**Visit note: trade sprayer for painting contractors**

The customer rents and sells tools to small decorating firms. They want a mains airless paint sprayer on its own stand, complete with hose and gun, for walls, ceilings and fences. Their crews now roll by hand or hire machines too heavy for the stairs.

**What it must do**
- Spray water-based and white-spirit paints through a 0.43 mm tip for an hour at a stretch.
- Reach at least 20 MPa, adjustable down for thin paints, and give at least 1.8 L/min into an open hose.
- Empty 10 L pails, 250 mm deep. The painters don't want to lift or pour them.
- Let the painter work 12 m from the machine.
- Need no more than 50 N at the trigger. When locked, it must not spray under a 100 N squeeze.

**What it must fit**
- 220 V, 50 Hz, earthed sockets that take a CEE 7/7 plug. Starting must not trip a 16 A site breaker.
- Hose connection 1/4-18 NPSM; the crews own spare hoses.
- Standard reversible tips; tip-guard thread 7/8-14.
- Its feet must stand inside a 450 x 400 mm drip tray.

**Handling and safety**
- 18 kg at most with hose and gun, carried by one person.
- Metal parts under paint pressure must not yield at 1.5 times the highest working pressure.
- Dust, paint mist and daily washing-out are normal. Floors are uneven, so it may rest on two feet.

**Business**
- 4,000 a year.
- Factory cost of 200 euros or less, complete.
- The maker is a small pump and appliance factory. It can't wind motors or lap valve seats, and it has one test bench at the end of the line.

The designer's answer:

## What the tip asks of the motor

I set the top pressure at 22.7 MPa, above the 20 MPa asked. A 0.43 mm hole has 0.145 mm² of area. With a flow factor of 0.8 and the density of water it passes 0.8 x 0.145 mm² x 213 m/s, or about 1.5 L/min. That is 1.5 L/min x 22.7 MPa = 570 W in the paint. If about 64 % of the motor's power gets there (an estimate to be tested), the motor needs 890 W. At 20 MPa it needs about 730 W. I take a 900 W, 4,000 rpm permanent-magnet motor with a fan and thermal switch.

## Main choices

| Question | Taken | Rejected, and why |
|---|---|---|
| Paint supply | Suction tube in the pail | A hopper: the painter must pour, and 10 L adds about 13 kg on top |
| Pump | Double-acting piston, 20 mm with a 14 mm rod | A single-acting 20 mm plunger: 314 mm² x 22.7 MPa = 7.1 kN on the crank, against 3.65 kN |
| Reduction | Two gear stages | One stage from a 17-tooth pinion: a 198 mm wheel even at module 1, in a drive casting 122 mm wide |
| Holding pressure | Stop the motor | Bypass through a valve: 2.16 L/min x 20 MPa is 720 W, all of it heat in the paint whenever the gun is shut, and more than a 900 W motor can keep up |

## A pump that delivers both ways

The lower chamber fills on the upstroke while the paint above the piston leaves. On the downstroke the paint passes through the piston, and the rod displaces about half of it. The area ratio is 314/153 = 2.05, so the two strokes deliver nearly alike.

The gears give 60/17 x 56/17 = 11.6 to 1, or 344 cycles a minute. With a 10 mm throw, flow is 314 mm² x 20 mm x 344 = 2.16 L/min before slip.

Both packings sit still in the cylinder. The wearing surfaces are then the outsides of one rod, which can be ground and chromed, and no long bore needs honing. The connecting rod is pinned straight to the piston rod. Its tilt gives 3.65 kN x 10/67 = 540 N of side thrust, which a PTFE-lined bush above and an acetal sleeve below must bear.

The inlet ball lifts 2.9 mm. Ball seats are bought carbide, since the factory can't lap them.

## Pressure walls

The most stressed walls are the necks of the inlet housing (30.4 outside, 25 bore) and the filter cap (28 and 23). The first sees 1.73 x 22.7 x 15.2²/(15.2² - 12.5²) = 121 MPa, and the second the same. Stainless 303 yields at about 240 MPa and the cap's aluminium 6061-T6 no lower, so the factor is 2.0 before tightening load.

Both hoses are bought to burst at no less than 4 x 22.7 = 91 MPa, since the trade asks four times the top pressure. Hoses that burst at 83 MPa would give only 3.7 times. The stronger ones may cost more.

## Control, relief and priming

One aluminium manifold carries filter, outlet, pressure control and prime valve.

- **Control:** paint pushes a 3 mm plunger (7.07 mm²) against a spring of 18 N/mm. At 22.7 MPa the push is 160 N. The plunger trips a microswitch that carries only a low-voltage signal; a triac switches the motor. Its control circuit must bring the current up gradually enough for a 16 A breaker to hold; it is still to be designed, and the model's board carries only the rectifier and the triac. A shim is picked on the test bench to set the top pressure.
- **Prime and relief:** a quarter turn lifts a stem off its seat and sends paint back to the pail. The same stem is the relief valve: 20 N/mm x 4.3 mm = 86 N on a 2 mm seat opens at about 27 MPa.

## A gun that stays shut

Once the valve is open, paint pushes the 2.5 mm needle back with 22.7 x 4.9 = 111 N. The spring must overcome this to shut it: wound from 1.8 mm wire, it gives 22 N/mm x 7.6 mm = 167 N at the seat, above the paint's 27 x 4.9 = 132 N at relief pressure, and 207 N at 1.8 mm lift. At full pull the trigger bears on the lower edge of the needle's crossbar, with a lever of 17.3 mm about its pivot, and the fingers have about 79 mm. The pull is then 207 x 17.3/79 = 45 N without pressure, and (207 - 111) x 17.3/79 = 21 N at 22.7 MPa. A shorter, stiffer spring of 2 mm wire, 36 N/mm, would reach 230 N at full lift and ask 50.4 N of the fingers, just over the limit. The pull is still to be measured.

The lock puts a steel tongue between trigger and gun body. It leaves 0.4 mm of movement at the tongue, which is under 0.2 mm at the crossbar, where there is 0.7 mm of free travel.

## Stand and grip

Two bent tubes make four splayed legs, with a welded plate between them. This takes half the pieces of four separate legs, which serves the cost aim. The grip's bar screws into a post on the end bell, so the weight hangs on metal and not on the covers. But the grip is behind the balance point, so the machine hangs nose down and can slide out of the hand on stairs: the need that one person can carry it is missed. Before release the grip must rise above the end bell, its middle over the centre of gravity, still to be worked out with hose and gun on; this alters the end bell's casting, and the stowed suction tube must clear the hand. The model doesn't have this yet: it still shows the low grip.

## Pieces at 4,000 a year

| Pieces | Material | Process and what it asks |
|---|---|---|
| Legs, stand plate | Steel S235 | Bent tube, laser-cut plate, welded and powder coated; bend radius twice the tube |
| End bell, drive housing | Aluminium A380 | Die cast, bearing seats finished in one set-up; draft, stock on seats |
| Shafts, gears, connecting rod | 16MnCr5 | Turned and hobbed, or forged; case hardened, ground; room for the hob |
| Cylinder, inlet housing, gun handle, diffuser | Stainless 303 | Turned; thread reliefs, lead-ins for seals |
| Piston rod | Stainless 420 | Hardened, ground, hard chromed |
| Manifold | Aluminium 6061-T6 | Extruded section, milled, drilled, anodised; straight drillings |
| Gun body | Aluminium 6061-T6 | Drop forged, bored, anodised |
| Trigger, its lock and guard | Stainless 304 | Laser cut; trigger and guard folded |
| Covers; knob and prime handle | ABS; glass-filled nylon | Injection moulded; draft, even walls |

The cost aim also decides the manifold: an extruded section comes near its final outline, and aluminium cuts faster than stainless would.

**Bought:** motor, needle bearings, packings, O-rings, balls, carbide seats, filters, hoses, tip, switches and cord.

## Order of assembly

1. Weld and coat the stand; push on the feet.
2. Screw the motor to the end bell, fit gears and crank between the two castings, and bolt the drive to the plate.
3. Build the pump, screw it in, turn its port to the rear, pin the rod and lock the jam nut.
4. Fit front cover, board, manifold, shroud and grip.
5. Fit prime valve, short hose, suction and return lines.
6. Set relief and top pressure on the bench, taking off the prime handle and the knob to reach the adjuster and the shim.
7. Build the gun and screw on the hose.

## Against the brief

| Target | Verdict |
|---|---|
| 1.8 L/min open flow | To be tested: 2.16 before slip at 4,000 rpm; 10 % slip would leave 1.94 |
| 20 MPa, adjustable | To be tested: designed for 3 to 22.7 MPa, seal friction unknown |
| An hour with a 0.43 mm tip | To be tested: at 22.7 MPa the motor has almost no reserve; if it overheats, the shim must bring the top pressure down towards 20 MPa |
| White-spirit paints | Not shown: white spirit hardens the soft PVC return tube, which must become a solvent-proof one; the motor's brushes spark, so a safe distance from the spray must be laid down |
| Pail 250 mm deep | Met: 287 mm of straight tube plus the strainer |
| 12 m reach | Met: 15 m hose |
| Trigger 50 N | To be tested: by sum 45 N at mid-trigger, at full pull without pressure; about 21 N when spraying at 22.7 MPa |
| Locked at 100 N | To be tested: 100 x 79/36.5 = 216 N on the lock |
| 220 V, CEE 7/7 | Met: 220 V motor, earthed CEE 7/7 plug |
| 16 A breaker | Missed as yet: the control circuit for the soft start isn't designed |
| Resting on two feet | To be tested: 88 N a foot bends the stand plate to about 69 MPa |
| Dust, mist, washing | To be tested: the pressure switch is sealed, but the shroud has air slots, so the mains board must be sealed or shielded from mist and water |
| Hose and tip threads | Met: 1/4-18 NPSM and 7/8-14 |
| Tray 450 x 400 mm | Met: 383 x 321 mm over the feet |
| 18 kg, carried by one person | Weight met: 16 kg. Carrying missed: it hangs nose down from the grip |
| 1.5 on yield | To be tested: 2.0 by sum, without tightening load, which must still be added |
| 200 euros | Not costed; the two-tube stand and the extruded manifold serve it, but all pieces and labour must be priced before release |

**Trade-offs I accept**
- Full flow at full pressure would overload the motor, and the thermal switch would stop it.
- With no crosshead, the bush and sleeve wear under the side thrust. The wrist pin stands above the bush, which so bears about 880 N; its life is still to be worked out.
- Ketones and esters swell the FKM O-rings and the clear PVC return tube, so strong thinners are excluded.
- The gun's inlet has no swivel, and the wrist pin's clip is awkward to reach.

design.py (build123d, millimetres) builds the pieces and their assembly, and ends with product, the parts list, where each made piece names the folder of its shop programs. Its other words: bodies: what moves as one, the first standing still; joins: how the copies of a body hold; joints: a tree, each at 0 in the pose drawn; stops: copies that meet at the end of a range; loops: pins that close a linkage; couples: gears, screws, belts and cables; followers: pushed along until they touch; springs: their two ends; cables: drawn only; order: each copy with the way it comes from, and how far; show: about six seconds of the product at work; carries: the load of its use; yearly: how many are made in a year; spec: the ratings, loads, sizes and flows of such a product; turn: leaves its place by turning. Part 1 of 4:

FILE: design.py
"""Electric airless paint sprayer on a stand: 900 W, 22.7 MPa, 2.1 L/min, packed up with its hose and gun."""
from collections import namedtuple
from functools import cache
from math import acos, cos, degrees, pi, radians, sin, sqrt, tan

from build123d import *


X, Y, Z = Vector(1, 0, 0), Vector(0, 1, 0), Vector(0, 0, 1)
SIDES = (-1, 1)
UP = (Align.CENTER, Align.CENTER, Align.MIN)
TAN30 = tan(radians(30))

# A drilling: diameter d to depth, with a drill's point or flat; tap is (major diameter, pitch, length); lead is a seal's 30 degree lead-in.
Bore = namedtuple("Bore", "at along d depth tap flat ream lead", defaults=(None, False, False, 0))
# A turned thread: major diameter, pitch, and its two ends along z.
Thread = namedtuple("Thread", "male d pitch z0 z1")

VOLTS, WATTS, BAR = 220, 900, 227

# Standard threads, as (major diameter, pitch)
PIPE, HOSE_SEAT = (13.7, 1.411), 10.5  # 1/4-18 NPSM, and the mouth of the 60 degree seat that a swivel seals in
PORT, PORT_HOLE, PORT_SEAL = (13.16, 1.337), 11.8, 1.5  # G 1/4, its tap drill, and its sealing ring's thickness
HALF_PIPE = (20.96, 1.814)  # G 1/2
GUARD_THREAD = (22.2, 1.814)  # 7/8-14 UNF
STRAINER_THREAD = (19.05, 1.588)  # 3/4-16 UNF
LOCK_WASHERS = {4: (4.3, 7, 0.5), 5: (5.3, 9, 0.6), 6: (6.4, 10, 0.7), 8: (8.4, 13, 0.8)}  # by screw: bore, outside, thickness
seat_depth = lambda d: (HOSE_SEAT - d) / 2 / TAN30

# Stand
LEG_D, LEG_WALL, LEG_BEND = 25, 1.5, 50
KNEE = Vector(96, -75, 178.5)
FOOT_R, FOOT_L = 15.5, 35
FOOT = Vector(176, -145, FOOT_R)
LEG_WAY = (KNEE - FOOT).normalized()
LEG_PATH = [Vector(-p.X, p.Y, p.Z) for p in (FOOT + LEG_WAY * 2, KNEE)] + [KNEE, FOOT + LEG_WAY * 2]
PLATE_BACK, PLATE_FRONT, PLATE_T = -70, 60, 4
DECK = KNEE.Z + LEG_D / 2 + PLATE_T
DECK_SCREWS = [(x, side * 40) for x in (16, 38) for side in SIDES]
BAR_D, BAR_L, BAR_BACK, BAR_Z = 5, 345, -186, 100

# Gear train
Gear = namedtuple("Gear", "module teeth z0 z1")
MOTOR_PINION, WHEEL = Gear(1, 17, 32, 48), Gear(1, 60, 33, 47)
PINION, CRANK_GEAR = Gear(1.5, 17, 47, 69), Gear(1.5, 56, 49, 69)
BACKLASH = 0.1
CRANK_Z, THROW, ROD_L = 360, 10, 68
COUNTER_Z = CRANK_Z - PINION.module * (PINION.teeth + CRANK_GEAR.teeth) / 2
MOTOR_Z = COUNTER_Z - WHEEL.module * (WHEEL.teeth + MOTOR_PINION.teeth) / 2
WRIST_Z = CRANK_Z - THROW - ROD_L
Needles = namedtuple("Needles", "bore od length seat")  # seats are R6 in light metal and N6 in steel; all run in grease
HK1412, HK1612 = Needles(14, 20, 12, 19.97), Needles(16, 22, 12, 21.97)
HK1816, HK4020 = Needles(18, 24, 16, 23.98), Needles(40, 47, 20, 46.96)
Key = namedtuple("Key", "w length z seat sunk proud")  # DIN 6885: middle, shaft diameter, depths in shaft and hub
WHEEL_KEY, CRANK_KEY = Key(5, 12, 40, 16, 3, 2.3), Key(8, 25, 51, 25, 4, 3.3)
COUNTERSHAFT = [(0, 20), (13, 20), (14, 20.5), (14, 33), (WHEEL_KEY.seat, 33), (WHEEL_KEY.seat, PINION.z0), (28.5, PINION.z0),
                (28.5, PINION.z1), (14, PINION.z1), (14, 82.5), (13, 83), (0, 83)]
CRANK_CHEEK, CRANK_END, CRANK_FIT = 113, 131, CRANK_KEY.seat + 0.03  # H6/r6: the pressed-on gear holds the shaft endwise
CRANKSHAFT = [(0, 20), (15, 20), (16, 20.5), (16, 33), (CRANK_FIT - 1, 33), (CRANK_FIT, 34), (CRANK_FIT, CRANK_GEAR.z1),
              (40, CRANK_GEAR.z1), (40, CRANK_CHEEK), (0, CRANK_CHEEK)]
EYE_D, EYE_W, FORK_W, FORK_T, FORK_BELOW, FORK_ABOVE, FORK_SLOT, FORK_DEPTH, WRIST_D = 35, 16, 21, 24, 10, 20, 14.2, 11, 8
MOTOR_D, MOTOR_L, MOTOR_PILOT, COWL_L = 90, 150, 40, 18
MOTOR_SCREWS = [(side * 25, MOTOR_Z + way * 25) for side in SIDES for way in SIDES]

# End bell and drive housing
WEB, JOINT_X, HOUSING_X, BELL_BOSS, HOUSING_BOSS, MAIN_LIP, MAIN_END = 5, 48, 88, 32, 70.4, 110, 112
CASE_ROOMS = [(CRANK_Z, 46), (COUNTER_Z, 35), (MOTOR_Z, 21)]
CASE_WALL, DRAFT_IN, DRAFT_OUT, SKIM = 5, 1.4, 0.7, 0.6
LUG_R = 4.9
CASE_SCREWS = [(side * 36.5, z) for z in (283, 399) for side in SIDES]
DOWELS = [(side * 44.5, 334) for side in SIDES]
BELL_HALF, BELL_TOP, BELL_RIM = 61, 425, 3.5
GRIP_Z, POST_W, POST_L = 405, 32, 25
BOARD_Z, BOARD_W, BOARD_H, BOARD_T, BOARD_STAND = 345, 104, 58, 1.6, 11  # its x is the product's -y
BOARD_HOLES = [(side * x, y) for x, y in ((46, -23), (40, 20)) for side in SIDES]
MAINS_PADS, MOTOR_PADS, SWITCH_PADS = [(-34, -22.5), (-26.08, -22.5)], [(-29, 21.5), (-21.08, 21.5)], [(46, -7), (46, -9.5)]  # plugs
# Rectifier and triac lie under the board on the bell, which cools them; their screws are reached through the board
RECTIFIER_AT, RECTIFIER_T, RECTIFIER_LEGS = (-35, 0), 4.6, [(-21, y) for y in (12.5, 2.5, -5, -12.5)]  # +, ~, ~, -
TRIAC_AT, TRIAC_T, TRIAC_LEGS = (13, 22), 1.3, [(x, 6) for x in (7, 13, 19)]  # A1, A2, gate
LEG_HOLE, DRIVER_HOLE = 1.3, 7
FUSE_AT, FUSE_PITCH, FUSE_PEG = (-8.25, -22.5), 22.5, 2.7  # Schurter OGN holder for 5 x 20 fuses, 10 A
SINK_SCREWS = [(-x, BOARD_Z + y) for x, y in (RECTIFIER_AT, TRIAC_AT)]
SHROUD_SCREWS = [(side * 54.5, z) for z in (218.5, 379.5) for side in SIDES]
EARTH, EARTH_BOSS, CLIP_AT, CLIP_REACH, CLIP_T = (48.5, 309), 2, (-48.5, 302), 10, 1.2
BELL_TAPS = [*SHROUD_SCREWS, CLIP_AT]
MANIFOLD_SCREWS = [(40, 227), (40, 293)]
PUMP_X, BRACKET_Z, BRACKET_FRONT, BRACKET_Y, GUARD_Z, GUARD_T = 122, 229, 146, 26, 270, 2
FACE = Plane((142, 0, CRANK_Z), x_dir=Y, z_dir=(cos(radians(10)), 0, sin(radians(10))))  # the cover's leaning front
FACE_SCREW_Y, NAME_T, RIM_H = 39, 1.5, 3
NAME_OUTLINE = [(46, -39, 33), (46, 8, 80), (39.5, 46.5, 13), (0, 53, 140), (-39.5, 46.5, 13), (-46, 8, 80), (-46, -39, 33)]

# Covers. Head: half width, half width at the shoulder, bottom, top, bottom radius
COVER_X, COVER_WALL, COVER_BOTTOM, WINDOW_HALF, WINDOW_TOP = 50, 2.5, 212, 37, 297
HEAD_ROWS = [(Plane.YZ.offset(COVER_X), 57, 52, 250, 423.5, 10), (Plane.YZ.offset(100), 54.6, 50, 268, 420.6, 20),
             (FACE.shift_origin(FACE.from_local_coords((0, -CRANK_Z))), 51, 44, 314, 418, 38)]
SKIRT_FRONT = Plane((173, 0, 308), x_dir=Y, z_dir=(cos(radians(17)), 0, -sin(radians(17))))
SKIRT_ROWS = [(Plane.YZ.offset(COVER_X), 60, 315), (Plane.YZ.offset(100), 56, 313),
              (SKIRT_FRONT.shift_origin(SKIRT_FRONT.from_local_coords((0, -308))), 45, 308)]
# Shroud: x, half width, bottom, top
SHROUD_ROWS = [(0, 59, 214, 384), (-38, 58.2, 214.7, 382), (-80, 57.4, 215.5, 359), (-130, 56.4, 216.4, 347), (-190, 55, 217.5, 335)]
SHROUD_R, SHROUD_FLANGE = 28, 4
SLEEVE_BORE, SLEEVE_D, SLEEVE_HEAD = 4.5, 6, 0.8  # headed sleeves through the flange take the screws' preload
SWITCH_AT, GLAND_AT = (0, 315), (14, 237)  # on the back
HANDLE_BAR = [(0, -18), (18, -18), (20, -17), (20, -3), (17.6, -3), (17.6, 0), (24, 0), (24, 132), (22, 133), (0, 133)]
HANDLE_THREAD = Thread(True, 20, 1.5, -18, -3)
GRIP = [(23, 0), (45, 0), (46, 1), (46, 8), (40, 11), (32, 16), (32, 120), (37, 124), (37, 128), (35.6, 128.7), (37, 129.4), (37, 133),
        (33, 137), (0, 137), (0, 133), (23, 133)]

# Pump, as (diameter, height above the floor)
OUTLET_Z, PORT_FACE = 205, 20.4
THROAT_PACKING, PISTON_PACKING = (14, 22, 220, 236), (20, 28, 175, 182)  # rod, bore, from, to
CYLINDER = [(35.4, 158), (45, 158), (46, 158.5), (46, 217), (42, 219), (33.6, 219), (33.6, 222), (36, 222), (36, 249), (34, 250), (27, 250),
            (26, 249.5), (26, 241), (26.4, 241), (26.4, 238), (23, 238), (22, 236.5), (22, 220), (15, 220), (15, 217), (23, 217),
            (23, 182.5), (28, 182.5), (28, 176.5), (29, 175), (33.4, 175), (33.4, 172), (33, 172), (33, 162), (34.2, 162), (34.2, 159.5)]
CYLINDER_THREADS = [Thread(True, 36, 1.5, 250, 222), Thread(False, 26, 1.5, 250, 241), Thread(False, 33, 1.5, 162, 172)]
CYLINDER_FLATS = (42, 203, 220)  # across, from, to
JAM_NUT = [(37, 222), (53, 222), (54, 222.5), (54, 228.5), (53, 229), (37, 229), (36, 228.5), (36, 222.5)]
JAM_THREAD = Thread(False, 36, 1.5, 229, 222)
JAM_NOTCHES, JAM_NOTCH_D = 8, 8
PACKING_AF, ROD_BUSH = 27, (14.04, 16, 236, 251)
PACKING_NUT = [(16.6, 236), (21.9, 236), (21.9, 243), (24, 243), (26, 244), (26, 250.5), (23.6, 250.5), (23.6, 253.5), (32, 253.5),
               (32, 259.5), (27, 261), (19, 261), (19, 251), (15.98, 251), (15.98, 236.5)]
PACKING_THREAD = Thread(True, 26, 1.5, 243, 250.5)
PACKING_NOTCHES = (14.5, 5, 253.5)
PISTON_END, PISTON_SEAT, PISTON_ROOF = 144, 180, 191
CHROME = 0.02
ROD_D = 13.98 - 2 * CHROME
PISTON = [(14, PISTON_END), (18.4, PISTON_END), (20, 146), (20, 183), (17, 185), (17, 193), (ROD_D, 195), (ROD_D, WRIST_Z + 7),
          (12.4, WRIST_Z + 9), (0, WRIST_Z + 9), (0, PISTON_ROOF), (10, PISTON_ROOF - 3), (10, PISTON_SEAT + 1), (13, PISTON_SEAT + 1),
          (13, 156), (14, 156)]
PISTON_THREAD = Thread(False, 14, 1, PISTON_END, 156)
PISTON_HOLES = [Bore((-7, 0, WRIST_Z), X, WRIST_D + 0.03, 14), Bore((0, -8.5, 188), Y, 4.5, 17)]
RETAINER = [(6, PISTON_END), (13, PISTON_END), (14, 144.5), (14, 154), (13, 154.5), (12.4, 154.5), (12.4, PISTON_SEAT - 3),
            (6, PISTON_SEAT - 3)]
RETAINER_THREAD, RETAINER_AF, RETAINER_SOCKET = Thread(True, 14, 1, 154.5, PISTON_END), 6.05, 8
INLET_SEAT, BALL_STOP, CAGE_TOP = 122, 135.5, 142
INLET_HOUSING = [(HALF_PIPE[0], 100), (38, 100), (40, 101), (40, 158), (30.4, 158), (30.4, 161.4), (33, 161.4), (33, 171), (31, 172),
                 (25, 172), (25, 124), (23.2, 121.8), (23.2, 119.2), (20.1, 119.2), (20.1, INLET_SEAT - 4), (11, INLET_SEAT - 4), (11, 113),
                 (19.15, 113), (19.15, 110), (HALF_PIPE[0], 110)]
INLET_THREADS = [Thread(True, 33, 1.5, 172, 161.4), Thread(False, *HALF_PIPE, 100, 110)]
INLET_FLATS = (36, 126, 148)
CAGE = [(0, INLET_SEAT), (22.6, INLET_SEAT), (24.9, 124.2), (24.9, CAGE_TOP), (0, CAGE_TOP)]
GUIDE_SLEEVE = [(20.1, CAGE_TOP), (24.9, CAGE_TOP), (24.9, 172), (31, 172), (31, 175), (20.1, 175)]  # it bears the rod's side thrust
CAGE_HOLES = [*(Bore((7.4 * cos(k * pi / 2), 7.4 * sin(k * pi / 2), INLET_SEAT), Z, 5, 22) for k in range(4)),
              Bore((0, 0, INLET_SEAT), Z, 13.3, BALL_STOP - INLET_SEAT, flat=True)]  # four flutes round the ball's guide
Valve = namedtuple("Valve", "ball hole seat")
INLET_VALVE, PISTON_VALVE = Valve(12.7, 9.5, INLET_SEAT), Valve(7.938, 6, PISTON_SEAT)
ELBOW_Z = 81

# Manifold
TOWER_X, TOWER_Y, TOWER_R, COLLAR_R, SHOULDER_Z, TOWER_TOP = 75, -90, 29, 24, 335, 360
BLOCK_BACK, BLOCK_Y, BLOCK_BOTTOM, FLAT_Y = -20, -108, 208, -115.5
GALLERY_Y, GALLERY_Z, PRIME_Z, RETURN_Y, FILTER_FLOOR = -84, 252, 231, -99, 272
KNOB_LEAN = 30
CONTROL = Location((-6, GALLERY_Y, 301), (0, -KNOB_LEAN, 0))
SLOPE = [(x, CONTROL.position.Z + (x - CONTROL.position.X) * tan(radians(KNOB_LEAN))) for x in (BLOCK_BACK, 30)]
OUTLET_WAY = Vector(1, -1, 0).normalized()
OUTLET = Vector(TOWER_X, TOWER_Y, 320) + OUTLET_WAY * (TOWER_R - 2)
GAUGE_PLUG = Vector(22, BLOCK_Y, GALLERY_Z)
FILTER_CAP = [(23, 343), (28, 343), (30, 344), (30, 356), (28, 356), (28, TOWER_TOP), (35, TOWER_TOP), (35, 363), (43, 363), (44, 363.5),
              (44, 403), (42, 404), (38, 404), (38, 415), (36, 416), (0, 416), (0, 398), (23, 398)]  # its shoulder leaves the O-ring no gap
CAP_THREAD, CAP_FLATS, CAP_FLUTES, FLUTE_R, FLUTE_ROUND = Thread(True, 30, 1.5, 343, 356), (30, 405, 417), 6, 20.2, 30

# Prime valve, along its axis from the manifold's flat
PRIME = Location(Plane((TOWER_X, FLAT_Y, PRIME_Z), x_dir=(-cos(radians(15)), 0, -sin(radians(15))), z_dir=-Y))
PRIME_AF, PRIME_SEAT, PRIME_PIN, CAM_SOCKET, CAM_LOW, CAM_HIGH = 19, -20.5, 16, 5.3, 14.1, 16.5
CAM_RAMP, CAM_DETENT = (5, 65), 0.4  # the angles between which the pin climbs; its groove's depth at a quarter turn
PRIME_BODY = [(10.6, PRIME_SEAT), (13, PRIME_SEAT), (13, -10), (14, -10), (16, -9), (16, -2.7), (13.6, -2.7), (13.6, 0.5), (23, 0.5),
              (23, 5), (13, 5), (13, 13.5), (10, 13.5), (10, -13.4), (10.6, -14.8)]  # the stem's O-ring passes the port untouched
ADJUSTER = [(5.1, 9), (9, 9), (10, 9.5), (10, 13), (5.1, 13)]  # set on test to relieve at 27 MPa, 6.5 MPa a turn
ADJUSTER_THREAD, ADJUSTER_SEAT, ADJUSTER_SLOT = Thread(True, 10, 1, 9, 13), Thread(False, 10, 1, 13.5, 8), (1.5, 1)
PRIME_THREAD, PRIME_PORT = Thread(True, 16, 1.5, -10, -2.7), Bore((0, -6.5, FLAT_Y - RETURN_Y), Y, 3, 13)
PRIME_STEM = [(0, PRIME_SEAT - 0.5), (1, PRIME_SEAT - 0.5), (4, PRIME_SEAT + 1), (4, -14), (9.9, -14), (9.9, -12.5), (7.4, -12.5),
              (7.4, -10.3), (9.9, -10.3), (9.9, -8.5), (5, -8.5), (5, 20), (4, 20.5), (0, 20.5)]
STEM_HOLE, HANDLE_HOLE = Bore((0, -2.5, PRIME_PIN), Y, 2.5, 5), Bore((0, -13.5, PRIME_PIN), Y, 2.5, 27)
Spring = namedtuple("Spring", "wire outer coils free fitted")
PRIME_SPRING = Spring(1.5, 8.8, 6.5, 21.8, 17.5)

# Pressure control, along its axis from the manifold's slope
CONTROL_BODY = [(3.05, 0), (36, 0), (36, 22), (38, 22), (40, 23), (40, 37), (38, 38), (26, 38), (26, 19), (5, 19), (5, 12), (3.05, 11.4)]
CONTROL_THREAD = Thread(True, 40, 1.5, 38, 22)
CONTROL_SCREWS, CONTROL_SEAT = (-9, 9), 14.5  # two screws clock the body and take the knob's torque
CONTROL_BOLTING = [Bore((x, 0, 19), -Z, d, depth, flat=True) for d, depth in ((7.6, 19 - CONTROL_SEAT), (4.5, 19)) for x in CONTROL_SCREWS]
SWITCH_FLAT = (5.5, 19.5)  # from the axis, up to
MICRO_Z, MICRO_HOLES, BUTTON = 10.9, (-4.75, 4.75), (-2.5, 4.5, 3.2)  # the spring plate lands on the body before the button bottoms
CONTROL_HOLES = [Bore((x, SWITCH_FLAT[0], MICRO_Z), -Y, 1.6, 6, (2, 0.4, 4.5)) for x in MICRO_HOLES]
SPRING_PLATE = [(2.98, 19), (25.6, 19), (25.6, 22), (14.4, 22), (14.4, 27), (13.4, 27.5), (0, 27.5), (0, 25), (2.98, 25)]
KNOB_RIM, KNOB_STEP, KNOB_ROOF, KNOB_TOP = 12, 41, 61, 64
KNOB_THREAD, KNOB_PIN = Thread(False, 40, 1.5, KNOB_RIM, 38), Bore((-15, 19.6, 16.1), X, 3, 30)  # the pin keeps the knob on
KNOB_RELIEFS = [Bore((side * 10.5, 24, KNOB_PIN.at[2]), -Y, 4, 4.4) for side in SIDES]  # they blunt the ends of its hole
KNOB_TURNS, SHIM_TOP = (-1080, 720), 23  # 3 to 22.7 MPa; the shim is picked on test for the top setting
CONTROL_SPRING = Spring(2.5, 20, 4, 43, KNOB_ROOF - SHIM_TOP)
PLUNGER_L, PLUNGER_RISE = 40, 10.3  # it stays in its seal when the knob is backed off at relief pressure

# Gun: x along the barrel, z up, the origin where the handle's axis meets the barrel's
GUN = Pos(-58, -88, 417) * Rot(0, 0, -20) * Rot(0, 14, 0) * Rot(-17, 0, 0)
RAKE = 13
BARREL, STOCK = Rot(0, 90, 0), Rot(0, RAKE, 0)  # frames whose z runs along the barrel and up the handle
STOCK_WAY = Vector(sin(radians(RAKE)), 0, cos(radians(RAKE)))
GUN_BACK, GUN_FRONT, GUN_R, BOSS_R, BOSS_END, SOCKET_FLOOR = -30, 20, 10, 10.5, -46, -30
HOOK = [(-28, 4), (-25, 15), (-4, 35), (8, 42), (21, 40), (28, 29), (23, 26), (17, 34), (9, 34), (8, 24), (17, 12), (17, 4)]
SPUR = [(-27, -4), (-26, -14), (-33, -19), (-21, -23), (-17, -36), (0, -30), (8, -8), (8, -4)]
PIVOT_HOLE = 4.2
PIVOT, LOCK_AT, LUG_AT = Vector(-5, 0, 14.5), Vector(14, 0, -22), Vector(-5, 0, -22)
CROSSBAR_X, CROSSBAR_W, CROSSBAR_R, CROSSBAR_L, NEEDLE_LIFT = -14, 6, 1.6, 27, 1.8
SHEET_T, SHEET_R = 1.5, 1.5
TRIGGER_X, TRIGGER_HALF, TRIGGER_TOP, TRIGGER_BOTTOM = 24, 12.5, -16.5, -112
EAR_X = CROSSBAR_X + CROSSBAR_W / 2 + 0.7  # free travel, so that a locked trigger never lifts the needle
TRIGGER_EAR = [(15, TRIGGER_BOTTOM), (12, -60), (6, -32), (4.6, -15), (EAR_X, -5), (EAR_X, 20), (2, 20), (13, 4), (19, -10),
               (19, TRIGGER_TOP)]
GUN_VALVE, GRIP_END, GUARD_FACE, SPIGOT_END = Valve(3, 2, 28), -116, 39, 44.5
DIFFUSER = [(4.3, -2.7), (8, -2.7), (8, 6), (10.8, 6), (12, 6.6), (12, 15), (10, 15), (10, 17.8), (12.45, 17.8), (12.45, 21.5), (23, 21.5),
            (23, 27), (19.6, 27), (19.6, 29.6), (GUARD_THREAD[0], 29.6), (GUARD_THREAD[0], 37.8), (19.8, GUARD_FACE), (8.9, GUARD_FACE),
            (8.9, 44.2), (8.3, SPIGOT_END), (4.5, SPIGOT_END), (4.5, 37), (2.5, 36.4), (2.5, 31), (3.98, 31), (3.98, 28), (4.3, 27.9)]

DIFFUSER_THREADS = [Thread(True, 12, 1, 6, 15), Thread(True, *GUARD_THREAD, GUARD_FACE, 29.6)]
DIFFUSER_FLATS, DIFFUSER_PORT = (19, 19.5, 29.5), Bore((-4, 0, 1), X, 3, 8)
BAFFLE = Bore((-4.45, 0, 41.5), X, 2.48, 8.9, ream=True)  # its pin breaks up the jet when the tip is off
GUN_BALL = GUN_VALVE.seat - sqrt(GUN_VALVE.ball ** 2 - GUN_VALVE.hole ** 2) / 2
NEEDLE_END = GUN_BALL - 1.15
NEEDLE = [(0, -17), (1.9, -17), (2.5, -16.7), (2.5, NEEDLE_END), (2, NEEDLE_END), (0, NEEDLE_END - 0.6)]
NEEDLE_THREAD = Thread(True, 2.5, 0.45, -17, -11)

GUN_CAP = [(0, -42), (15, -42), (18, -40.5), (18, GUN_BACK), (13.2, GUN_BACK), (13.2, -28), (15, -28), (15, -22.6), (13.8, -22),
           (11.2, -22), (11.2, -39), (0, -39)]
GUN_CAP_THREAD, GUN_CAP_FLATS = Thread(True, 15, 1, -22, -28), (15, -43, -34)
GUN_SPRING = Spring(1.8, 10.8, 6.5, 29.6, 22)
HANDLE_AF, HANDLE_NECK, FILTER_SEAT = 19, 18, -112
GUN_HANDLE = [(HOSE_SEAT, -140), (11.7, -140), (PIPE[0], -139), (PIPE[0], -129), (11.4, -129), (11.4, -126), (23, -126),
              (23, GRIP_END - SHEET_T), (HANDLE_NECK, GRIP_END - SHEET_T), (HANDLE_NECK, GRIP_END), (14, GRIP_END), (14, -34.1),
              (12.8, -33.5), (12.8, -31), (9, -31), (9, FILTER_SEAT), (5, FILTER_SEAT), (5, seat_depth(5) - 140)]
FILTER_SPRING = Spring(0.7, 7, 8, 19, 13)  # it seats the filter, and lifts it 6 out of the unscrewed handle
GUN_FILTER_L = SOCKET_FLOOR - 1 - FILTER_SEAT - FILTER_SPRING.fitted
GUN_HANDLE_THREADS = [Thread(True, *PIPE, -140, -129), Thread(True, 14, 1, -33.5, -48)]
TIP_X, TIP_D, TIP_SHOULDER, NECK_D, NUT_FLOOR, GUARD_BACK = 57, 12, 7.5, 18, 42, 46.2
TAB_L, TAB_W, TAB_T, COLLAR_D = 10.3, 4, 3.2, 15  # the tip's collar and its tab
GUARD_NUT = [(GUARD_THREAD[0], 31), (26, 31), (27, 31.5), (27, 44), (25, 45), (NECK_D + 0.3, 45), (NECK_D + 0.3, NUT_FLOOR),
             (22.6, NUT_FLOOR), (22.6, GUARD_FACE), (GUARD_THREAD[0], GUARD_FACE)]
GUARD_NUT_THREAD, NUT_KNURL = Thread(False, *GUARD_THREAD, 31, GUARD_FACE), (27, 36, 43.5)  # knurl: diameter, from, to
TIP_HOUSING = [(9.6, GUARD_FACE), (20.2, GUARD_FACE), (20.2, NUT_FLOOR), (NECK_D, NUT_FLOOR), (NECK_D, 66), (NECK_D - 2, 67), (9, 67),
               (9, GUARD_FACE + 0.5)]  # the nut clamps its flange on the diffuser at any angle, and the gasket's squeeze stays the same
NECK_KNURL, TIP_HOLE = (NECK_D, 65, 50), Bore((-TIP_SHOULDER, 0, TIP_X), X, TIP_D + 0.05, TIP_SHOULDER + NECK_D / 2, ream=True)
STRIP_W, STRIP_SHORT = 18, 5.5  # the strip's forked end stops so far ahead of the handle's axis, and springs off its neck
STRIP_END = STOCK_WAY * (GRIP_END - SHEET_T / 2)
STRIP_WAY = Y.cross(STOCK_WAY)
STRIP_PATH = [Vector(GUN_FRONT + SHEET_T / 2, 0, STRIP_W / 2 + 1), Vector(GUN_FRONT + SHEET_T / 2, 0, -12.5), Vector(55, 0, -38),
              STRIP_END + STRIP_WAY * 76, STRIP_END + STRIP_WAY * STRIP_SHORT]

# Hoses
SUCTION_D, SUCTION_WALL, SUCTION_BEND = STRAINER_THREAD[0], 2, 38
SUCTION_THREAD_L = 12
SUCTION_PATH = [Vector(13.5, -165, 252), Vector(82.5, 22, 546), Vector(161, 20, 451)]
SUCTION_HOSE_D, RETURN_D, HOSE_D = 25, 10, 12.5
HOSE_BEND, PUMP_HOSE = 60, [(-17, 0, OUTLET_Z), (-79, 60, OUTLET_Z), (-146, -5, 196), (-142, -77, 223), (-88, GALLERY_Y, GALLERY_Z)]
SUCTION_RUN = [Vector(p) for p in ((228, 14, 379), (297, 8, 292), (322, 4, 228), (315, 2, 166), (274, 0, 116), (233, 0, 96))]
COIL = Location(Plane((-61, -243, 169), x_dir=(0.9, -0.24, 0), z_dir=(-0.24, -0.9, 0.36)))
COIL_R, COIL_PITCH, STRAP_ANGLES = 130, 13.2, (354, 132, 236)
COIL_LAYERS = [(1.5, 4), (0.5, 5), (-0.5, 5), (-1.5, 4)]  # pitches from the mean radius, turns
HOSE_SWEEP = [(-211, -148, 104), (-156, -192, 56)]  # from the gun into the coil on a radius of 70 or more
HOSE_TAIL = Location(Plane((-120, -279, 18.5), z_dir=(0.55, -0.65, -0.55)))
CORD_D, TAG_L, TAG = 7.2, 84, Location(Plane((98, -182, 66), z_dir=(-0.98, 0.08, -0.2), x_dir=(0.2, 0, -0.98)))
PLUG = Location(Plane((131, -204, 22), z_dir=(-0.5, 0.86, -0.15), x_dir=(-0.86, -0.5, 0)))


# ---------------------------------------------------------------- shared features

def on(at, way, x=None):
    """A place whose z points along way."""
    return Location(Plane(Vector(at), x_dir=x, z_dir=Vector(way)))


def along_x(z):
    """The frame of a shaft at that height: its z is the product's x, its x points up."""
    return on((0, 0, z), X, Z)


def spun(profile):
    """A round body from (diameter, z) corners."""
    with BuildPart() as body:
        with BuildSketch(Plane.XZ):
            Polygon(*[(d / 2, z) for d, z in profile], align=None)
        revolve(axis=Axis.Z)
    return body.part


def ring(bore, od, z0, z1):
    return spun([(bore, z0), (od, z0), (od, z1), (bore, z1)])


def hexagon(af, z0, z1):
    with BuildPart() as prism:
        with BuildSketch(Plane.XY.offset(z0)):
            RegularPolygon(af / 2, 6, major_radius=False)
        extrude(amount=z1 - z0)
    return prism.part


def drill(bores):
    tools = []
    for b in bores:
        cut = [(0, 0), (b.d, 0), (b.d, b.depth), (0, b.depth + (0 if b.flat else 0.3 * b.d))]
        if b.tap:
            cut[1:2] = [(b.tap[0], 0), (b.tap[0], b.tap[2]), (b.d, b.tap[2])]
        if b.lead:
            cut[1:2] = [(b.d + 2 * b.lead * TAN30, 0), (b.d, b.lead)]
        tools.append(spun(cut).moved(on(b.at, b.along)))
    add(tools, mode=Mode.SUBTRACT)


def tapped(at, along, d, length, pitch=None):
    """A blind metric hole, drilled three pitches past its thread."""
    pitch = pitch or {3: 0.5, 4: 0.7, 5: 0.8, 6: 1, 8: 1.25}[d]
    return Bore(at, along, round(d - pitch + 0.01, 1), length + 3 * pitch, (d, pitch, length))


def flats(across, z0, z1, turn=0):
    """Two spanner flats, square to x unless turned."""
    with PolarLocations(across / 2 + 10, 2, turn):
        with Locations((0, 0, z0)):
            Box(20, 60, z1 - z0, align=UP, mode=Mode.SUBTRACT)


def post(y, z, r, x0, x1, draft=DRAFT_OUT):
    """A cast round along x, r at its root x0; a negative draft widens it."""
    return spun([(0, 0), (2 * r, 0), (2 * (r - abs(x1 - x0) * tan(radians(draft))), x1 - x0), (0, x1 - x0)]).moved(on((x0, y, z), X, Z))


def pad(y, z, w, h, r, x0, x1, draft=DRAFT_OUT):
    """A cast rib or block along x, w by h at its root x0."""
    with BuildPart() as block:
        for x in (x0, x1):
            less = abs(x - x0) * tan(radians(draft))
            with BuildSketch(Plane.YZ.offset(x)):
                with Locations((y, z)):
                    RectangleRounded(w - 2 * less, h - 2 * less, r - less)
        loft(ruled=True)
    return block.part


def rounded(corners):
    """A sketch from (x, y, radius) corners."""
    with BuildSketch() as outline:
        Polygon(*[c[:2] for c in corners], align=None)
        for x, y, r in corners:
            if r:
                fillet(outline.vertices().sort_by_distance((x, y))[0], r)
    return outline.sketch


def teeth(gear):
    """Involute teeth of 20 degrees, the first along x."""
    pitch = gear.module * gear.teeth / 2
    base, root, tip = pitch * cos(radians(20)), pitch - 1.25 * gear.module, pitch + gear.module
    involute = lambda r: tan(acos(min(base / r, 1))) - acos(min(base / r, 1))
    half = lambda r: (pi * gear.module - BACKLASH) / 4 / pitch + involute(pitch) - involute(r)
    point = lambda r, a: (r * cos(a), r * sin(a))
    low, step = max(base, root + 0.4 * gear.module), 2 * pi / gear.teeth
    foot, ease = half(low) + 0.2 * gear.module / root, root + 0.2 * gear.module
    with BuildLine() as tooth:
        for side in SIDES:
            ThreePointArc(*[point(r, side * half(r)) for r in (low, (low + tip) / 2, tip)])
        Line(point(tip, -half(tip)), point(tip, half(tip)))
        Polyline(point(low, half(low)), point(ease, half(low)), point(root, foot), point(root, step - foot), point(ease, step - half(low)),
                 point(low, step - half(low)))
    outline = Wire([edge.rotate(Axis.Z, degrees(k * step)) for k in range(gear.teeth) for edge in tooth.edges()])
    return Solid.extrude(Face(outline), Z * (gear.z1 - gear.z0)).moved(Pos(0, 0, gear.z0))


def piped(path, od, bore):
    """A tube along a path: its outer and inner wall, and a ring at each end."""
    ends = [[Wire.make_circle(d / 2, Plane(path @ t, z_dir=path % t)) for d in (od, bore)] for t in (0, 1)]
    walls = [face for circle in ends[0] for face in Shell.sweep(circle, path).faces()]
    return Solid(Shell(walls + [Face(outer, [inner]) for outer, inner in ends])).fix()


def bent(corners, radius):
    with BuildLine() as path:
        FilletPolyline(*corners, radius=radius)
    return path.wire()


def make_spring(spring):
    return ring(spring.outer - 2 * spring.wire, spring.outer, 0, spring.fitted)


# ---------------------------------------------------------------- stand

def make_leg():
    return piped(bent(LEG_PATH, LEG_BEND), LEG_D, LEG_D - 2 * LEG_WALL)


def make_stand_plate():
    with BuildPart() as plate:
        with BuildSketch():
            with Locations(((PLATE_BACK + PLATE_FRONT) / 2, 0)):
                RectangleRounded(PLATE_FRONT - PLATE_BACK, -2 * KNEE.Y + 4, 4)
            with Locations(*DECK_SCREWS):
                Circle(3.3, mode=Mode.SUBTRACT)
        extrude(amount=PLATE_T)
    return plate.part


def make_cord_bar():
    return spun([(0, 0), (BAR_D - 1, 0), (BAR_D, 0.5), (BAR_D, BAR_L - 0.5), (BAR_D - 1, BAR_L), (0, BAR_L)])


def make_foot():
    with BuildPart() as foot:
        Sphere(FOOT_R, arc_size2=0, align=None)
        Cylinder(FOOT_R, FOOT_L, align=UP)
        Sphere(9.5, mode=Mode.SUBTRACT)
        with Locations((0, 0, 2)):
            Cylinder(LEG_D / 2 - 0.25, FOOT_L, align=UP, mode=Mode.SUBTRACT)  # stretches over the leg
    return foot.part


# ---------------------------------------------------------------- drive

def case_outline():
    """The wall round the gears with its lugs, the notches between them rounded."""
    with BuildSketch() as outline:
        for y, z, r in [*((0, z, r + CASE_WALL) for z, r in CASE_ROOMS), *((y, z, LUG_R) for y, z in CASE_SCREWS + DOWELS)]:
            with Locations((y, z)):
                Circle(r)
        offset(amount=2)
        offset(amount=-2)
    return outline.sketch


def gear_case(root, joint):
    """The wall round the gears, from a web at x = root to the joint."""
    with BuildPart() as case:
        with BuildSketch(Plane.YZ.offset(root)):
            add(case_outline())
        extrude(amount=joint - root, taper=DRAFT_OUT)
        for z, r in CASE_ROOMS:
            add(post(0, z, r, root, joint, -DRAFT_IN), mode=Mode.SUBTRACT)
    return case.part


BELL_SEATS = [Bore((BELL_BOSS, 0, z), -X, seat.seat, 14, flat=True, ream=True) for z, seat in ((COUNTER_Z, HK1412), (CRANK_Z, HK1612))]
BELL_THRUST = [Bore(Vector(seat.at) + X * SKIM, -X, seat.d + 11, SKIM, flat=True) for seat in BELL_SEATS]
BELL_FRONT = [*(tapped((JOINT_X, y, z), -X, 5, 14) for y, z in CASE_SCREWS),
              *(Bore((JOINT_X, y, z), -X, 4.98, 9, ream=True) for y, z in DOWELS),
              *(Bore((WEB, y, z), -X, 6.6, WEB) for y, z in MOTOR_SCREWS),
              Bore((WEB, 0, MOTOR_Z), -X, MOTOR_PILOT, WEB, flat=True, ream=True)]
BELL_BACK = [Bore((-POST_L, 0, GRIP_Z), X, 18.5, 24, (20, 1.5, 20.5), flat=True),
             *(tapped((-BOARD_STAND, -x, BOARD_Z + y), X, 3, 8) for x, y in BOARD_HOLES),
             *(tapped((0, y, z), X, 3, 8) for y, z in SINK_SCREWS), *(tapped((0, y, z), X, 4, 10) for y, z in BELL_TAPS),
             Bore((-EARTH_BOSS - SKIM, *EARTH), X, 12, SKIM, flat=True),  # the earth's seat is faced, and masked against the powder
             tapped((-EARTH_BOSS, *EARTH), X, 4, 10)]
BELL_UNDER = [tapped((x, y, DECK), Z, 6, 14) for x, y in DECK_SCREWS]
BELL_SIDE = [Bore((x, -BELL_HALF, z), Y, 6.8, 21, (8, 1.25, 18.6), flat=True) for x, z in MANIFOLD_SCREWS]


def bell_outline(less=0, bottom=DECK + 0.5):
    return head_outline(BELL_HALF, 54, bottom, BELL_TOP, 6, less)


def bell_pockets():
    """They core the manifold's pads, the feet and the lugs from behind."""
    return [*(pad(-BELL_HALF + 8.2, z, 9.5, 7.5, 3, 0, 29, 2) for x, z in MANIFOLD_SCREWS),
            *(pad(y, DECK + 10, 4.4, 14, 2, 0, 9, 3) for x, y in DECK_SCREWS[:2]),
            *(post(y, z, 2.3, 0, 12, 3) for y, z in CASE_SCREWS)]


def bell_slide():
    """Two pins that core the manifold's screw holes."""
    with BuildPart() as slide:
        with Locations((MANIFOLD_SCREWS[0][0], -BELL_HALF - 12, 260)):
            Box(12, 20, 90)
        for x, z in MANIFOLD_SCREWS:
            add(spun([(0, 0), (6.2, 0), (4.9, 16), (0, 16)]).moved(on((x, -BELL_HALF - 2, z), Y)))
    return slide.part


def bell_casting():
    with BuildPart() as bell:
        for x in (0, JOINT_X):
            with BuildSketch(Plane.YZ.offset(x)):
                add(bell_outline(x * tan(radians(DRAFT_OUT))))
        loft(ruled=True)
        for x in (WEB, JOINT_X):
            with BuildSketch(Plane.YZ.offset(x)):
                add(bell_outline(BELL_RIM + (JOINT_X - x) * tan(radians(DRAFT_IN)), DECK - 20))
        loft(ruled=True, mode=Mode.SUBTRACT)
        add(gear_case(WEB, JOINT_X + SKIM))
        add(pad(0, GRIP_Z, POST_W, POST_W, 12, 0, -POST_L, 1.5))  # handle post
        for seat in BELL_SEATS:
            add(post(0, seat.at[2], seat.d / 2 + 5.6, WEB, BELL_BOSS + SKIM, 2))
        for side in SIDES:
            add(pad(side * DECK_SCREWS[1][1], DECK + 10, 10.2, 22, 3, 0, JOINT_X))  # feet
        for x, z in MANIFOLD_SCREWS:
            add(pad(-BELL_HALF + 7.5, z, 17.2, 13.4, 3, 0, JOINT_X))
        for y, z in (*BELL_TAPS, *SINK_SCREWS, EARTH):
            add(post(y, z, 4.5, WEB, 16, 2))
        add(post(*EARTH, 5, 0, -EARTH_BOSS - SKIM, 2))
        for x, y in BOARD_HOLES:
            add(post(-x, BOARD_Z + y, 4, 0, -BOARD_STAND, 2))
        for seat in BELL_SEATS:  # cored seats
            add(post(0, seat.at[2], seat.d / 2 - 0.5, BELL_BOSS + SKIM, WEB, 2), mode=Mode.SUBTRACT)
        add([post(0, GRIP_Z, 8, -1.2, -POST_L, -DRAFT_IN), *bell_pockets(), bell_slide()], mode=Mode.SUBTRACT)
        add(post(0, MOTOR_Z, MOTOR_PILOT / 2 - 0.8, 0, WEB, -3), mode=Mode.SUBTRACT)
        add(pad(0, DECK + 6, 28, 30, 10, 0, WEB, -3), mode=Mode.SUBTRACT)  # arch for the pump hose
        for side in SIDES:
            add(pad(side * 49.6, 260, 11, 46, 5.4, 0, WEB, -3), mode=Mode.SUBTRACT)  # cooling air leaves here
    return bell.part


def make_end_bell():
    with BuildPart() as bell:
        add(bell_casting())
        split(bisect_by=Plane.XY.offset(DECK))
        split(bisect_by=Plane.XZ.offset(BELL_HALF), keep=Keep.BOTTOM)
        split(bisect_by=Plane.YZ.offset(JOINT_X), keep=Keep.BOTTOM)
        drill(BELL_THRUST + BELL_SEATS + BELL_FRONT + BELL_BACK + BELL_UNDER + BELL_SIDE)
    return bell.part


HOUSING_SEATS = [Bore((HOUSING_BOSS, 0, COUNTER_Z), X, HK1412.seat, 15, flat=True, ream=True),
                 Bore((HOUSING_BOSS, 0, CRANK_Z), X, HK4020.seat, MAIN_LIP - HOUSING_BOSS, flat=True, ream=True)]
MAIN_ENTRY = HOUSING_SEATS[1]._replace(d=HK4020.od + 0.5, depth=HOUSING_SEATS[1].depth - HK4020.length - 1)  # the cup passes it freely
HOUSING_THRUST = [Bore(Vector(seat.at) - X * SKIM, X, seat.d + 14, SKIM, flat=True) for seat in HOUSING_SEATS]
HOUSING_BACK = [*(Bore((JOINT_X, y, z), X, 5.5, HOUSING_X + WEB - JOINT_X, flat=True) for y, z in CASE_SCREWS),
                *(Bore((JOINT_X, y, z), X, 5.02, 10, ream=True) for y, z in DOWELS)]
HOUSING_FRONT = [tapped((BRACKET_FRONT, side * BRACKET_Y, GUARD_Z), -X, 4, 10) for side in SIDES]
HOUSING_POSTS = [tapped(FACE.from_local_coords((side * FACE_SCREW_Y, 0, -COVER_WALL)), -FACE.z_dir, 4, 10) for side in SIDES]
PUMP_SEAT = Bore((PUMP_X, 0, BRACKET_Z), Z, 34.5, 19, (36, 1.5, 18.9), flat=True)


def pump_bracket():
    with BuildPart() as bracket:
        add(pad(0, BRACKET_Z + 7.8, 2 * BRACKET_Y + 0.4, 18.6, 3, HOUSING_X, BRACKET_FRONT + 1))
        with BuildSketch():
            add(rounded([(80, -31, 0), (BRACKET_FRONT, -23.5, 22), (BRACKET_FRONT, 23.5, 22), (80, 31, 0)]))
        extrude(amount=300, mode=Mode.INTERSECT)
    return bracket.part


def pump_core():
    """The slide that cores the pump's seat, and a pocket behind it."""
    with BuildPart() as core:
        with Locations((PUMP_X, 0, 0)):
            add(spun([(0, BRACKET_Z - 4), (34.1, BRACKET_Z - 4), (32.6, BRACKET_Z + 19), (0, BRACKET_Z + 19)]))
        with BuildSketch(Plane.XY.offset(BRACKET_Z - 4)):
            with Locations((HOUSING_X + WEB + 10, 0)):
                RectangleRounded(22, 2 * BRACKET_Y - 6, 4)
            with Locations((PUMP_X, 0)):
                Circle(21, mode=Mode.SUBTRACT)
            offset(amount=-2.2)
            offset(amount=2.2)
        extrude(amount=17, taper=2.5)
        with Locations((PUMP_X - 4, 0, BRACKET_Z - 12)):
            Box(54, 50, 16)
    return core.part


def main_core():
    """It cores the main bearing's seat, and leaves the lip that the cup lies against."""
    return post(0, CRANK_Z, HK4020.od / 2 - 0.6, HOUSING_BOSS - SKIM, MAIN_END, DRAFT_IN)


def housing_casting():
    front = HOUSING_X + WEB
    with BuildPart() as housing:
        for side in SIDES:
            add(post(side * FACE_SCREW_Y, CRANK_Z - 1.5, LUG_R, front, FACE.origin.X))
        split(bisect_by=FACE.offset(-COVER_WALL), keep=Keep.BOTTOM)
        with BuildSketch(Plane.YZ.offset(HOUSING_X)):
            add(case_outline())
        extrude(amount=WEB, taper=2)
        add(gear_case(HOUSING_X, JOINT_X - SKIM))
        for seat in HOUSING_SEATS:
            add(post(0, seat.at[2], seat.d / 2 + 5.5, HOUSING_X, HOUSING_BOSS - SKIM, 2.3))
        add(post(0, CRANK_Z, HK4020.od / 2 + 5.5, front, MAIN_END, 2.3))
        add(pad(0, 258, 2 * BRACKET_Y + 11, 58, 4, HOUSING_X, front, 2))
        add(pump_bracket())
        for side in SIDES:
            add(pad(side * BRACKET_Y, 265.5, 6.5, 49, 2, front, BRACKET_FRONT))
            add(pad(0, -53, 5.5, 54, 2, front, MAIN_END - 4).moved(Pos(0, 0, CRANK_Z) * Rot(side * 19, 0, 0)))
            add(post(side * BRACKET_Y, GUARD_Z, 5, front, BRACKET_FRONT))
        add([pump_core(), main_core()], mode=Mode.SUBTRACT)
        add(post(0, COUNTER_Z, HK1412.od / 2 - 0.5, HOUSING_BOSS - SKIM, HOUSING_BOSS + 15, 2), mode=Mode.SUBTRACT)
    return housing.part


def make_drive_housing():
    with BuildPart() as housing:
        add(housing_casting())
        split(bisect_by=Plane.XY.offset(BRACKET_Z))
        split(bisect_by=Plane.YZ.offset(JOINT_X))
        drill(HOUSING_THRUST + HOUSING_SEATS + HOUSING_BACK + HOUSING_FRONT + HOUSING_POSTS + [MAIN_ENTRY, PUMP_SEAT])
    return housing.part


def make_key(key):
    with BuildPart() as bar:
        with BuildSketch(Plane.YZ.offset(key.seat / 2 - key.sunk)):
            with Locations((0, key.z)):
                SlotOverall(key.length, key.w, rotation=90)
        extrude(amount=min(key.w, 7))
    return bar.part


def make_countershaft():
    with BuildPart() as shaft:
        add(spun([(min(d, 20), z) for d, z in COUNTERSHAFT]))
        add(teeth(PINION))
        add(make_key(WHEEL_KEY), mode=Mode.SUBTRACT)
    return shaft.part


def gear_blank(gear, key):
    """The hub reaches back to the thrust washer on the end bell."""
    tip, hub = gear.module * (gear.teeth + 2), [(key.seat + 13, WHEEL.z0), (key.seat + 13, gear.z0)] * (gear.z0 > WHEEL.z0)
    return [(key.seat, WHEEL.z0), *hub, (tip, gear.z0), (tip, gear.z1), (key.seat, gear.z1)]


def make_gear(gear, key):
    with BuildPart() as hub:
        add(spun([(min(d, key.seat + 13), z) for d, z in gear_blank(gear, key)]))
        Box(key.seat / 2 + key.proud, key.w, 200, align=(Align.MIN, Align.CENTER, Align.CENTER), mode=Mode.SUBTRACT)
    with BuildPart() as wheel:
        add(teeth(gear))
        Cylinder(key.seat / 2 + 6.5, 200, mode=Mode.SUBTRACT)
        add(hub.part)
    return wheel.part


CRANK_PIN = [(0, CRANK_CHEEK), (HK1816.bore, CRANK_CHEEK), (HK1816.bore, CRANK_END - 0.5), (HK1816.bore - 1, CRANK_END), (0, CRANK_END)]

def make_crankshaft():
    with BuildPart() as shaft:
        add(spun(CRANKSHAFT))
        with Locations((-THROW, 0, 0)):
            add(spun(CRANK_PIN))
        add(make_key(CRANK_KEY), mode=Mode.SUBTRACT)
    return shaft.part


ROD_BORES = [Bore((0, 0, EYE_W / 2), -Z, HK1816.seat, EYE_W, flat=True),
             Bore((-ROD_L, 0, FORK_T / 2), -Z, WRIST_D + 0.02, FORK_T)]

def rod_forging():
    with BuildPart() as rod:
        for x, w, h, r, thick in ((0, EYE_D, EYE_D, EYE_D / 2 - 0.01, EYE_W), (-ROD_L / 2, ROD_L - 20, 18, 4, 10),
                                  (-ROD_L + (FORK_ABOVE - FORK_BELOW) / 2, FORK_ABOVE + FORK_BELOW, FORK_W, 6, FORK_T + 2.4)):
            with BuildSketch():
                with Locations((x, 0)):
                    Circle(w / 2) if w == h else RectangleRounded(w, h, r)
            extrude(amount=thick / 2, taper=5, both=True)
    return rod.part


def make_connecting_rod():
    with BuildPart() as rod:
        add(rod_forging())
        Box(4 * ROD_L, 2 * EYE_D, FORK_T, mode=Mode.INTERSECT)  # the fork's sides are milled to the wrist pin's grip
        drill(ROD_BORES)
        with Locations((FORK_DEPTH - ROD_L - 15, 0, 0)):
            Box(30, 30, FORK_SLOT, mode=Mode.SUBTRACT)
    return rod.part


# ---------------------------------------------------------------- covers and handle

def head_outline(half, shoulder, bottom, top, r, less=0):
    right = [(half - less, bottom + less, r - less), (half - less, 368, 90 - less), (shoulder - less, top - 7 - less, 17 - less)]
    return rounded([*right, (0, top - less, 150 - less), *[(-y, z, k) for y, z, k in reversed(right)]])


def cover_body(less=0):
    """The cover's outside, or the room that lies less inside it."""
    planes = lambda rows: [rows[0][0].offset(-0.01 * less), rows[1][0], rows[2][0].offset(-less)]
    with BuildPart() as head:
        for plane, row in zip(planes(HEAD_ROWS), HEAD_ROWS):
            with BuildSketch(plane):
                add(head_outline(*row[1:], less))
        loft()
        fillet(head.faces().sort_by(Axis.X)[-1].edges(), 4 - less)
    with BuildPart() as skirt:
        for plane, (_, half, top) in zip(planes(SKIRT_ROWS), SKIRT_ROWS):
            with BuildSketch(plane):
                with Locations((0, top - less - 70)):
                    RectangleRounded(2 * (half - less), 140, 8 - less)
        loft()
        fillet(skirt.faces().sort_by(Axis.X)[-1].edges(), 4 - less)
    with BuildPart() as body:
        add([head.part, skirt.part])
    return body.part


def name_rim():
    """The raised rim that the name plate lies in."""
    with BuildPart() as rim:
        for grows, mode in (((2.9, 2.3), Mode.ADD), ((0.3, 1), Mode.SUBTRACT)):
            for x, grow in zip((-1.5, RIM_H), grows):
                with BuildSketch(Plane(FACE.origin + X * x, FACE.x_dir, FACE.z_dir)):
                    offset(rounded(NAME_OUTLINE), grow)
            loft(ruled=True, mode=mode)
    return rim.part


def make_front_cover():
    with BuildPart() as cover:
        add([cover_body(), name_rim()])
        add(cover_body(COVER_WALL), mode=Mode.SUBTRACT)
        split(bisect_by=Plane((COVER_X, 0, COVER_BOTTOM), z_dir=(-0.02, 0, 1)))
        add(pad(0, WINDOW_TOP - 60, 2 * WINDOW_HALF - 2, 118, 6, 125, 180, -1), mode=Mode.SUBTRACT)
        for side in SIDES:
            add(post(side * FACE_SCREW_Y, CRANK_Z, 2.7, 135, 146, -1), mode=Mode.SUBTRACT)
    return cover.part


def make_name_plate():
    with BuildPart() as plate:
        with BuildSketch():
            add(rounded(NAME_OUTLINE))
            with GridLocations(2 * FACE_SCREW_Y, 0, 2, 1):
                Circle(2.25, mode=Mode.SUBTRACT)
        extrude(amount=NAME_T)
    return plate.part


def make_rod_guard():
    with BuildPart() as guard:
        with BuildSketch():
            with Locations((0, 5.5)):
                RectangleRounded(2 * WINDOW_HALF + 6, 55, 5)  # leaves no room for a finger inside the cover
            with GridLocations(2 * BRACKET_Y, 0, 2, 1):
                Circle(2.25, mode=Mode.SUBTRACT)
        extrude(amount=GUARD_T)
    return guard.part


def shroud_body(less=0):
    with BuildPart() as body:
        for x, half, bottom, top in SHROUD_ROWS:
            with BuildSketch(Plane.YZ.offset(x + less * (x == SHROUD_ROWS[-1][0]))):
                with Locations((0, (bottom + top) / 2)):
                    RectangleRounded(2 * (half - less), top - bottom - 2 * less, SHROUD_R - less)
        loft(ruled=True)
        fillet(body.faces().sort_by(Axis.X)[0].edges(), 5 - less)
    return body.part


def lead_notch():  # for the pressure switch's leads
    return pad(-58, 311, 12, 8, 2, -7, 0, -3)


def make_shroud():
    back = SHROUD_ROWS[-1][0]
    with BuildPart() as shroud:
        add(shroud_body())
        add(pad(0, 299, 2 * BELL_HALF - 2.5, 172, 6, 0, -SHROUD_FLANGE, 2))
        for side in SIDES:  # ribs along the flanks
            for z in (296, 304):
                add(spun([(0, 0), (3.6, 0), (2, 170), (0, 171)]).moved(on((-2, side * 58.8, z), (-1, -side * 0.02, 0))))
        add(shroud_body(COVER_WALL), mode=Mode.SUBTRACT)
        with BuildSketch(Plane.YZ.offset(back)):
            with Locations(SWITCH_AT):
                Rectangle(22, 19.4)
            with Locations(GLAND_AT):
                Circle(8.1)
            with Locations((0, 277)):
                with GridLocations(9, 0, 9, 1):
                    SlotOverall(44, 4.5, rotation=90)  # cooling air comes in here
        extrude(amount=COVER_WALL, mode=Mode.SUBTRACT)
        drill(Bore((0, y, z), -X, SLEEVE_D, SHROUD_FLANGE, flat=True) for y, z in SHROUD_SCREWS)
        add(lead_notch(), mode=Mode.SUBTRACT)
    return shroud.part


def make_handle_bar():
    return spun(HANDLE_BAR)


def make_grip():
    return spun(GRIP)


# ---------------------------------------------------------------- pump

CYLINDER_PORT = [Bore((-PORT_FACE - 3, 0, OUTLET_Z), X, 21, 3, flat=True),
                 Bore((-PORT_FACE, 0, OUTLET_Z), X, PORT_HOLE, 17, (*PORT, 14), flat=True)]


def make_cylinder():
    with BuildPart() as cylinder:
        add(spun(CYLINDER))
        flats(*CYLINDER_FLATS, 90)
        drill(CYLINDER_PORT)
    return cylinder.part


def make_jam_nut():
    with BuildPart() as nut:
        add(spun(JAM_NUT))
        with PolarLocations(27, JAM_NOTCHES):
            Cylinder(JAM_NOTCH_D / 2, 500, mode=Mode.SUBTRACT)
    return nut.part


def from_hexagon(profile, af):
    with BuildPart() as piece:
        add(spun(profile))
        add(hexagon(af, -500, 500), mode=Mode.INTERSECT)
    return piece.part


def make_packing_nut():
    r, d, z = PACKING_NOTCHES
    with BuildPart() as nut:
        add(from_hexagon(PACKING_NUT, PACKING_AF))
        with Locations((0, 0, z)), PolarLocations(r, 6):
            Cylinder(d / 2, 10, align=UP, mode=Mode.SUBTRACT)
    return nut.part


def make_piston_rod():
    with BuildPart() as rod:
        add(spun(PISTON))
        drill(PISTON_HOLES)
    return rod.part


def make_seat_retainer():
    with BuildPart() as retainer:
        add(spun(RETAINER))
        add(hexagon(RETAINER_AF, RETAINER[0][1], RETAINER[0][1] + RETAINER_SOCKET), mode=Mode.SUBTRACT)
    return retainer.part


def make_inlet_housing():
    with BuildPart() as housing:
        add(spun(INLET_HOUSING))
        flats(*INLET_FLATS)
    return housing.part


def make_ball_cage():
    with BuildPart() as cage:
        add(spun(CAGE))
        drill(CAGE_HOLES)
    return cage.part


def make_guide_sleeve():
    return spun(GUIDE_SLEEVE)


def ball_z(valve):
    return valve.seat + sqrt(valve.ball ** 2 - valve.hole ** 2) / 2


# ---------------------------------------------------------------- manifold

CONTROL_WAY = -Plane(CONTROL).z_dir
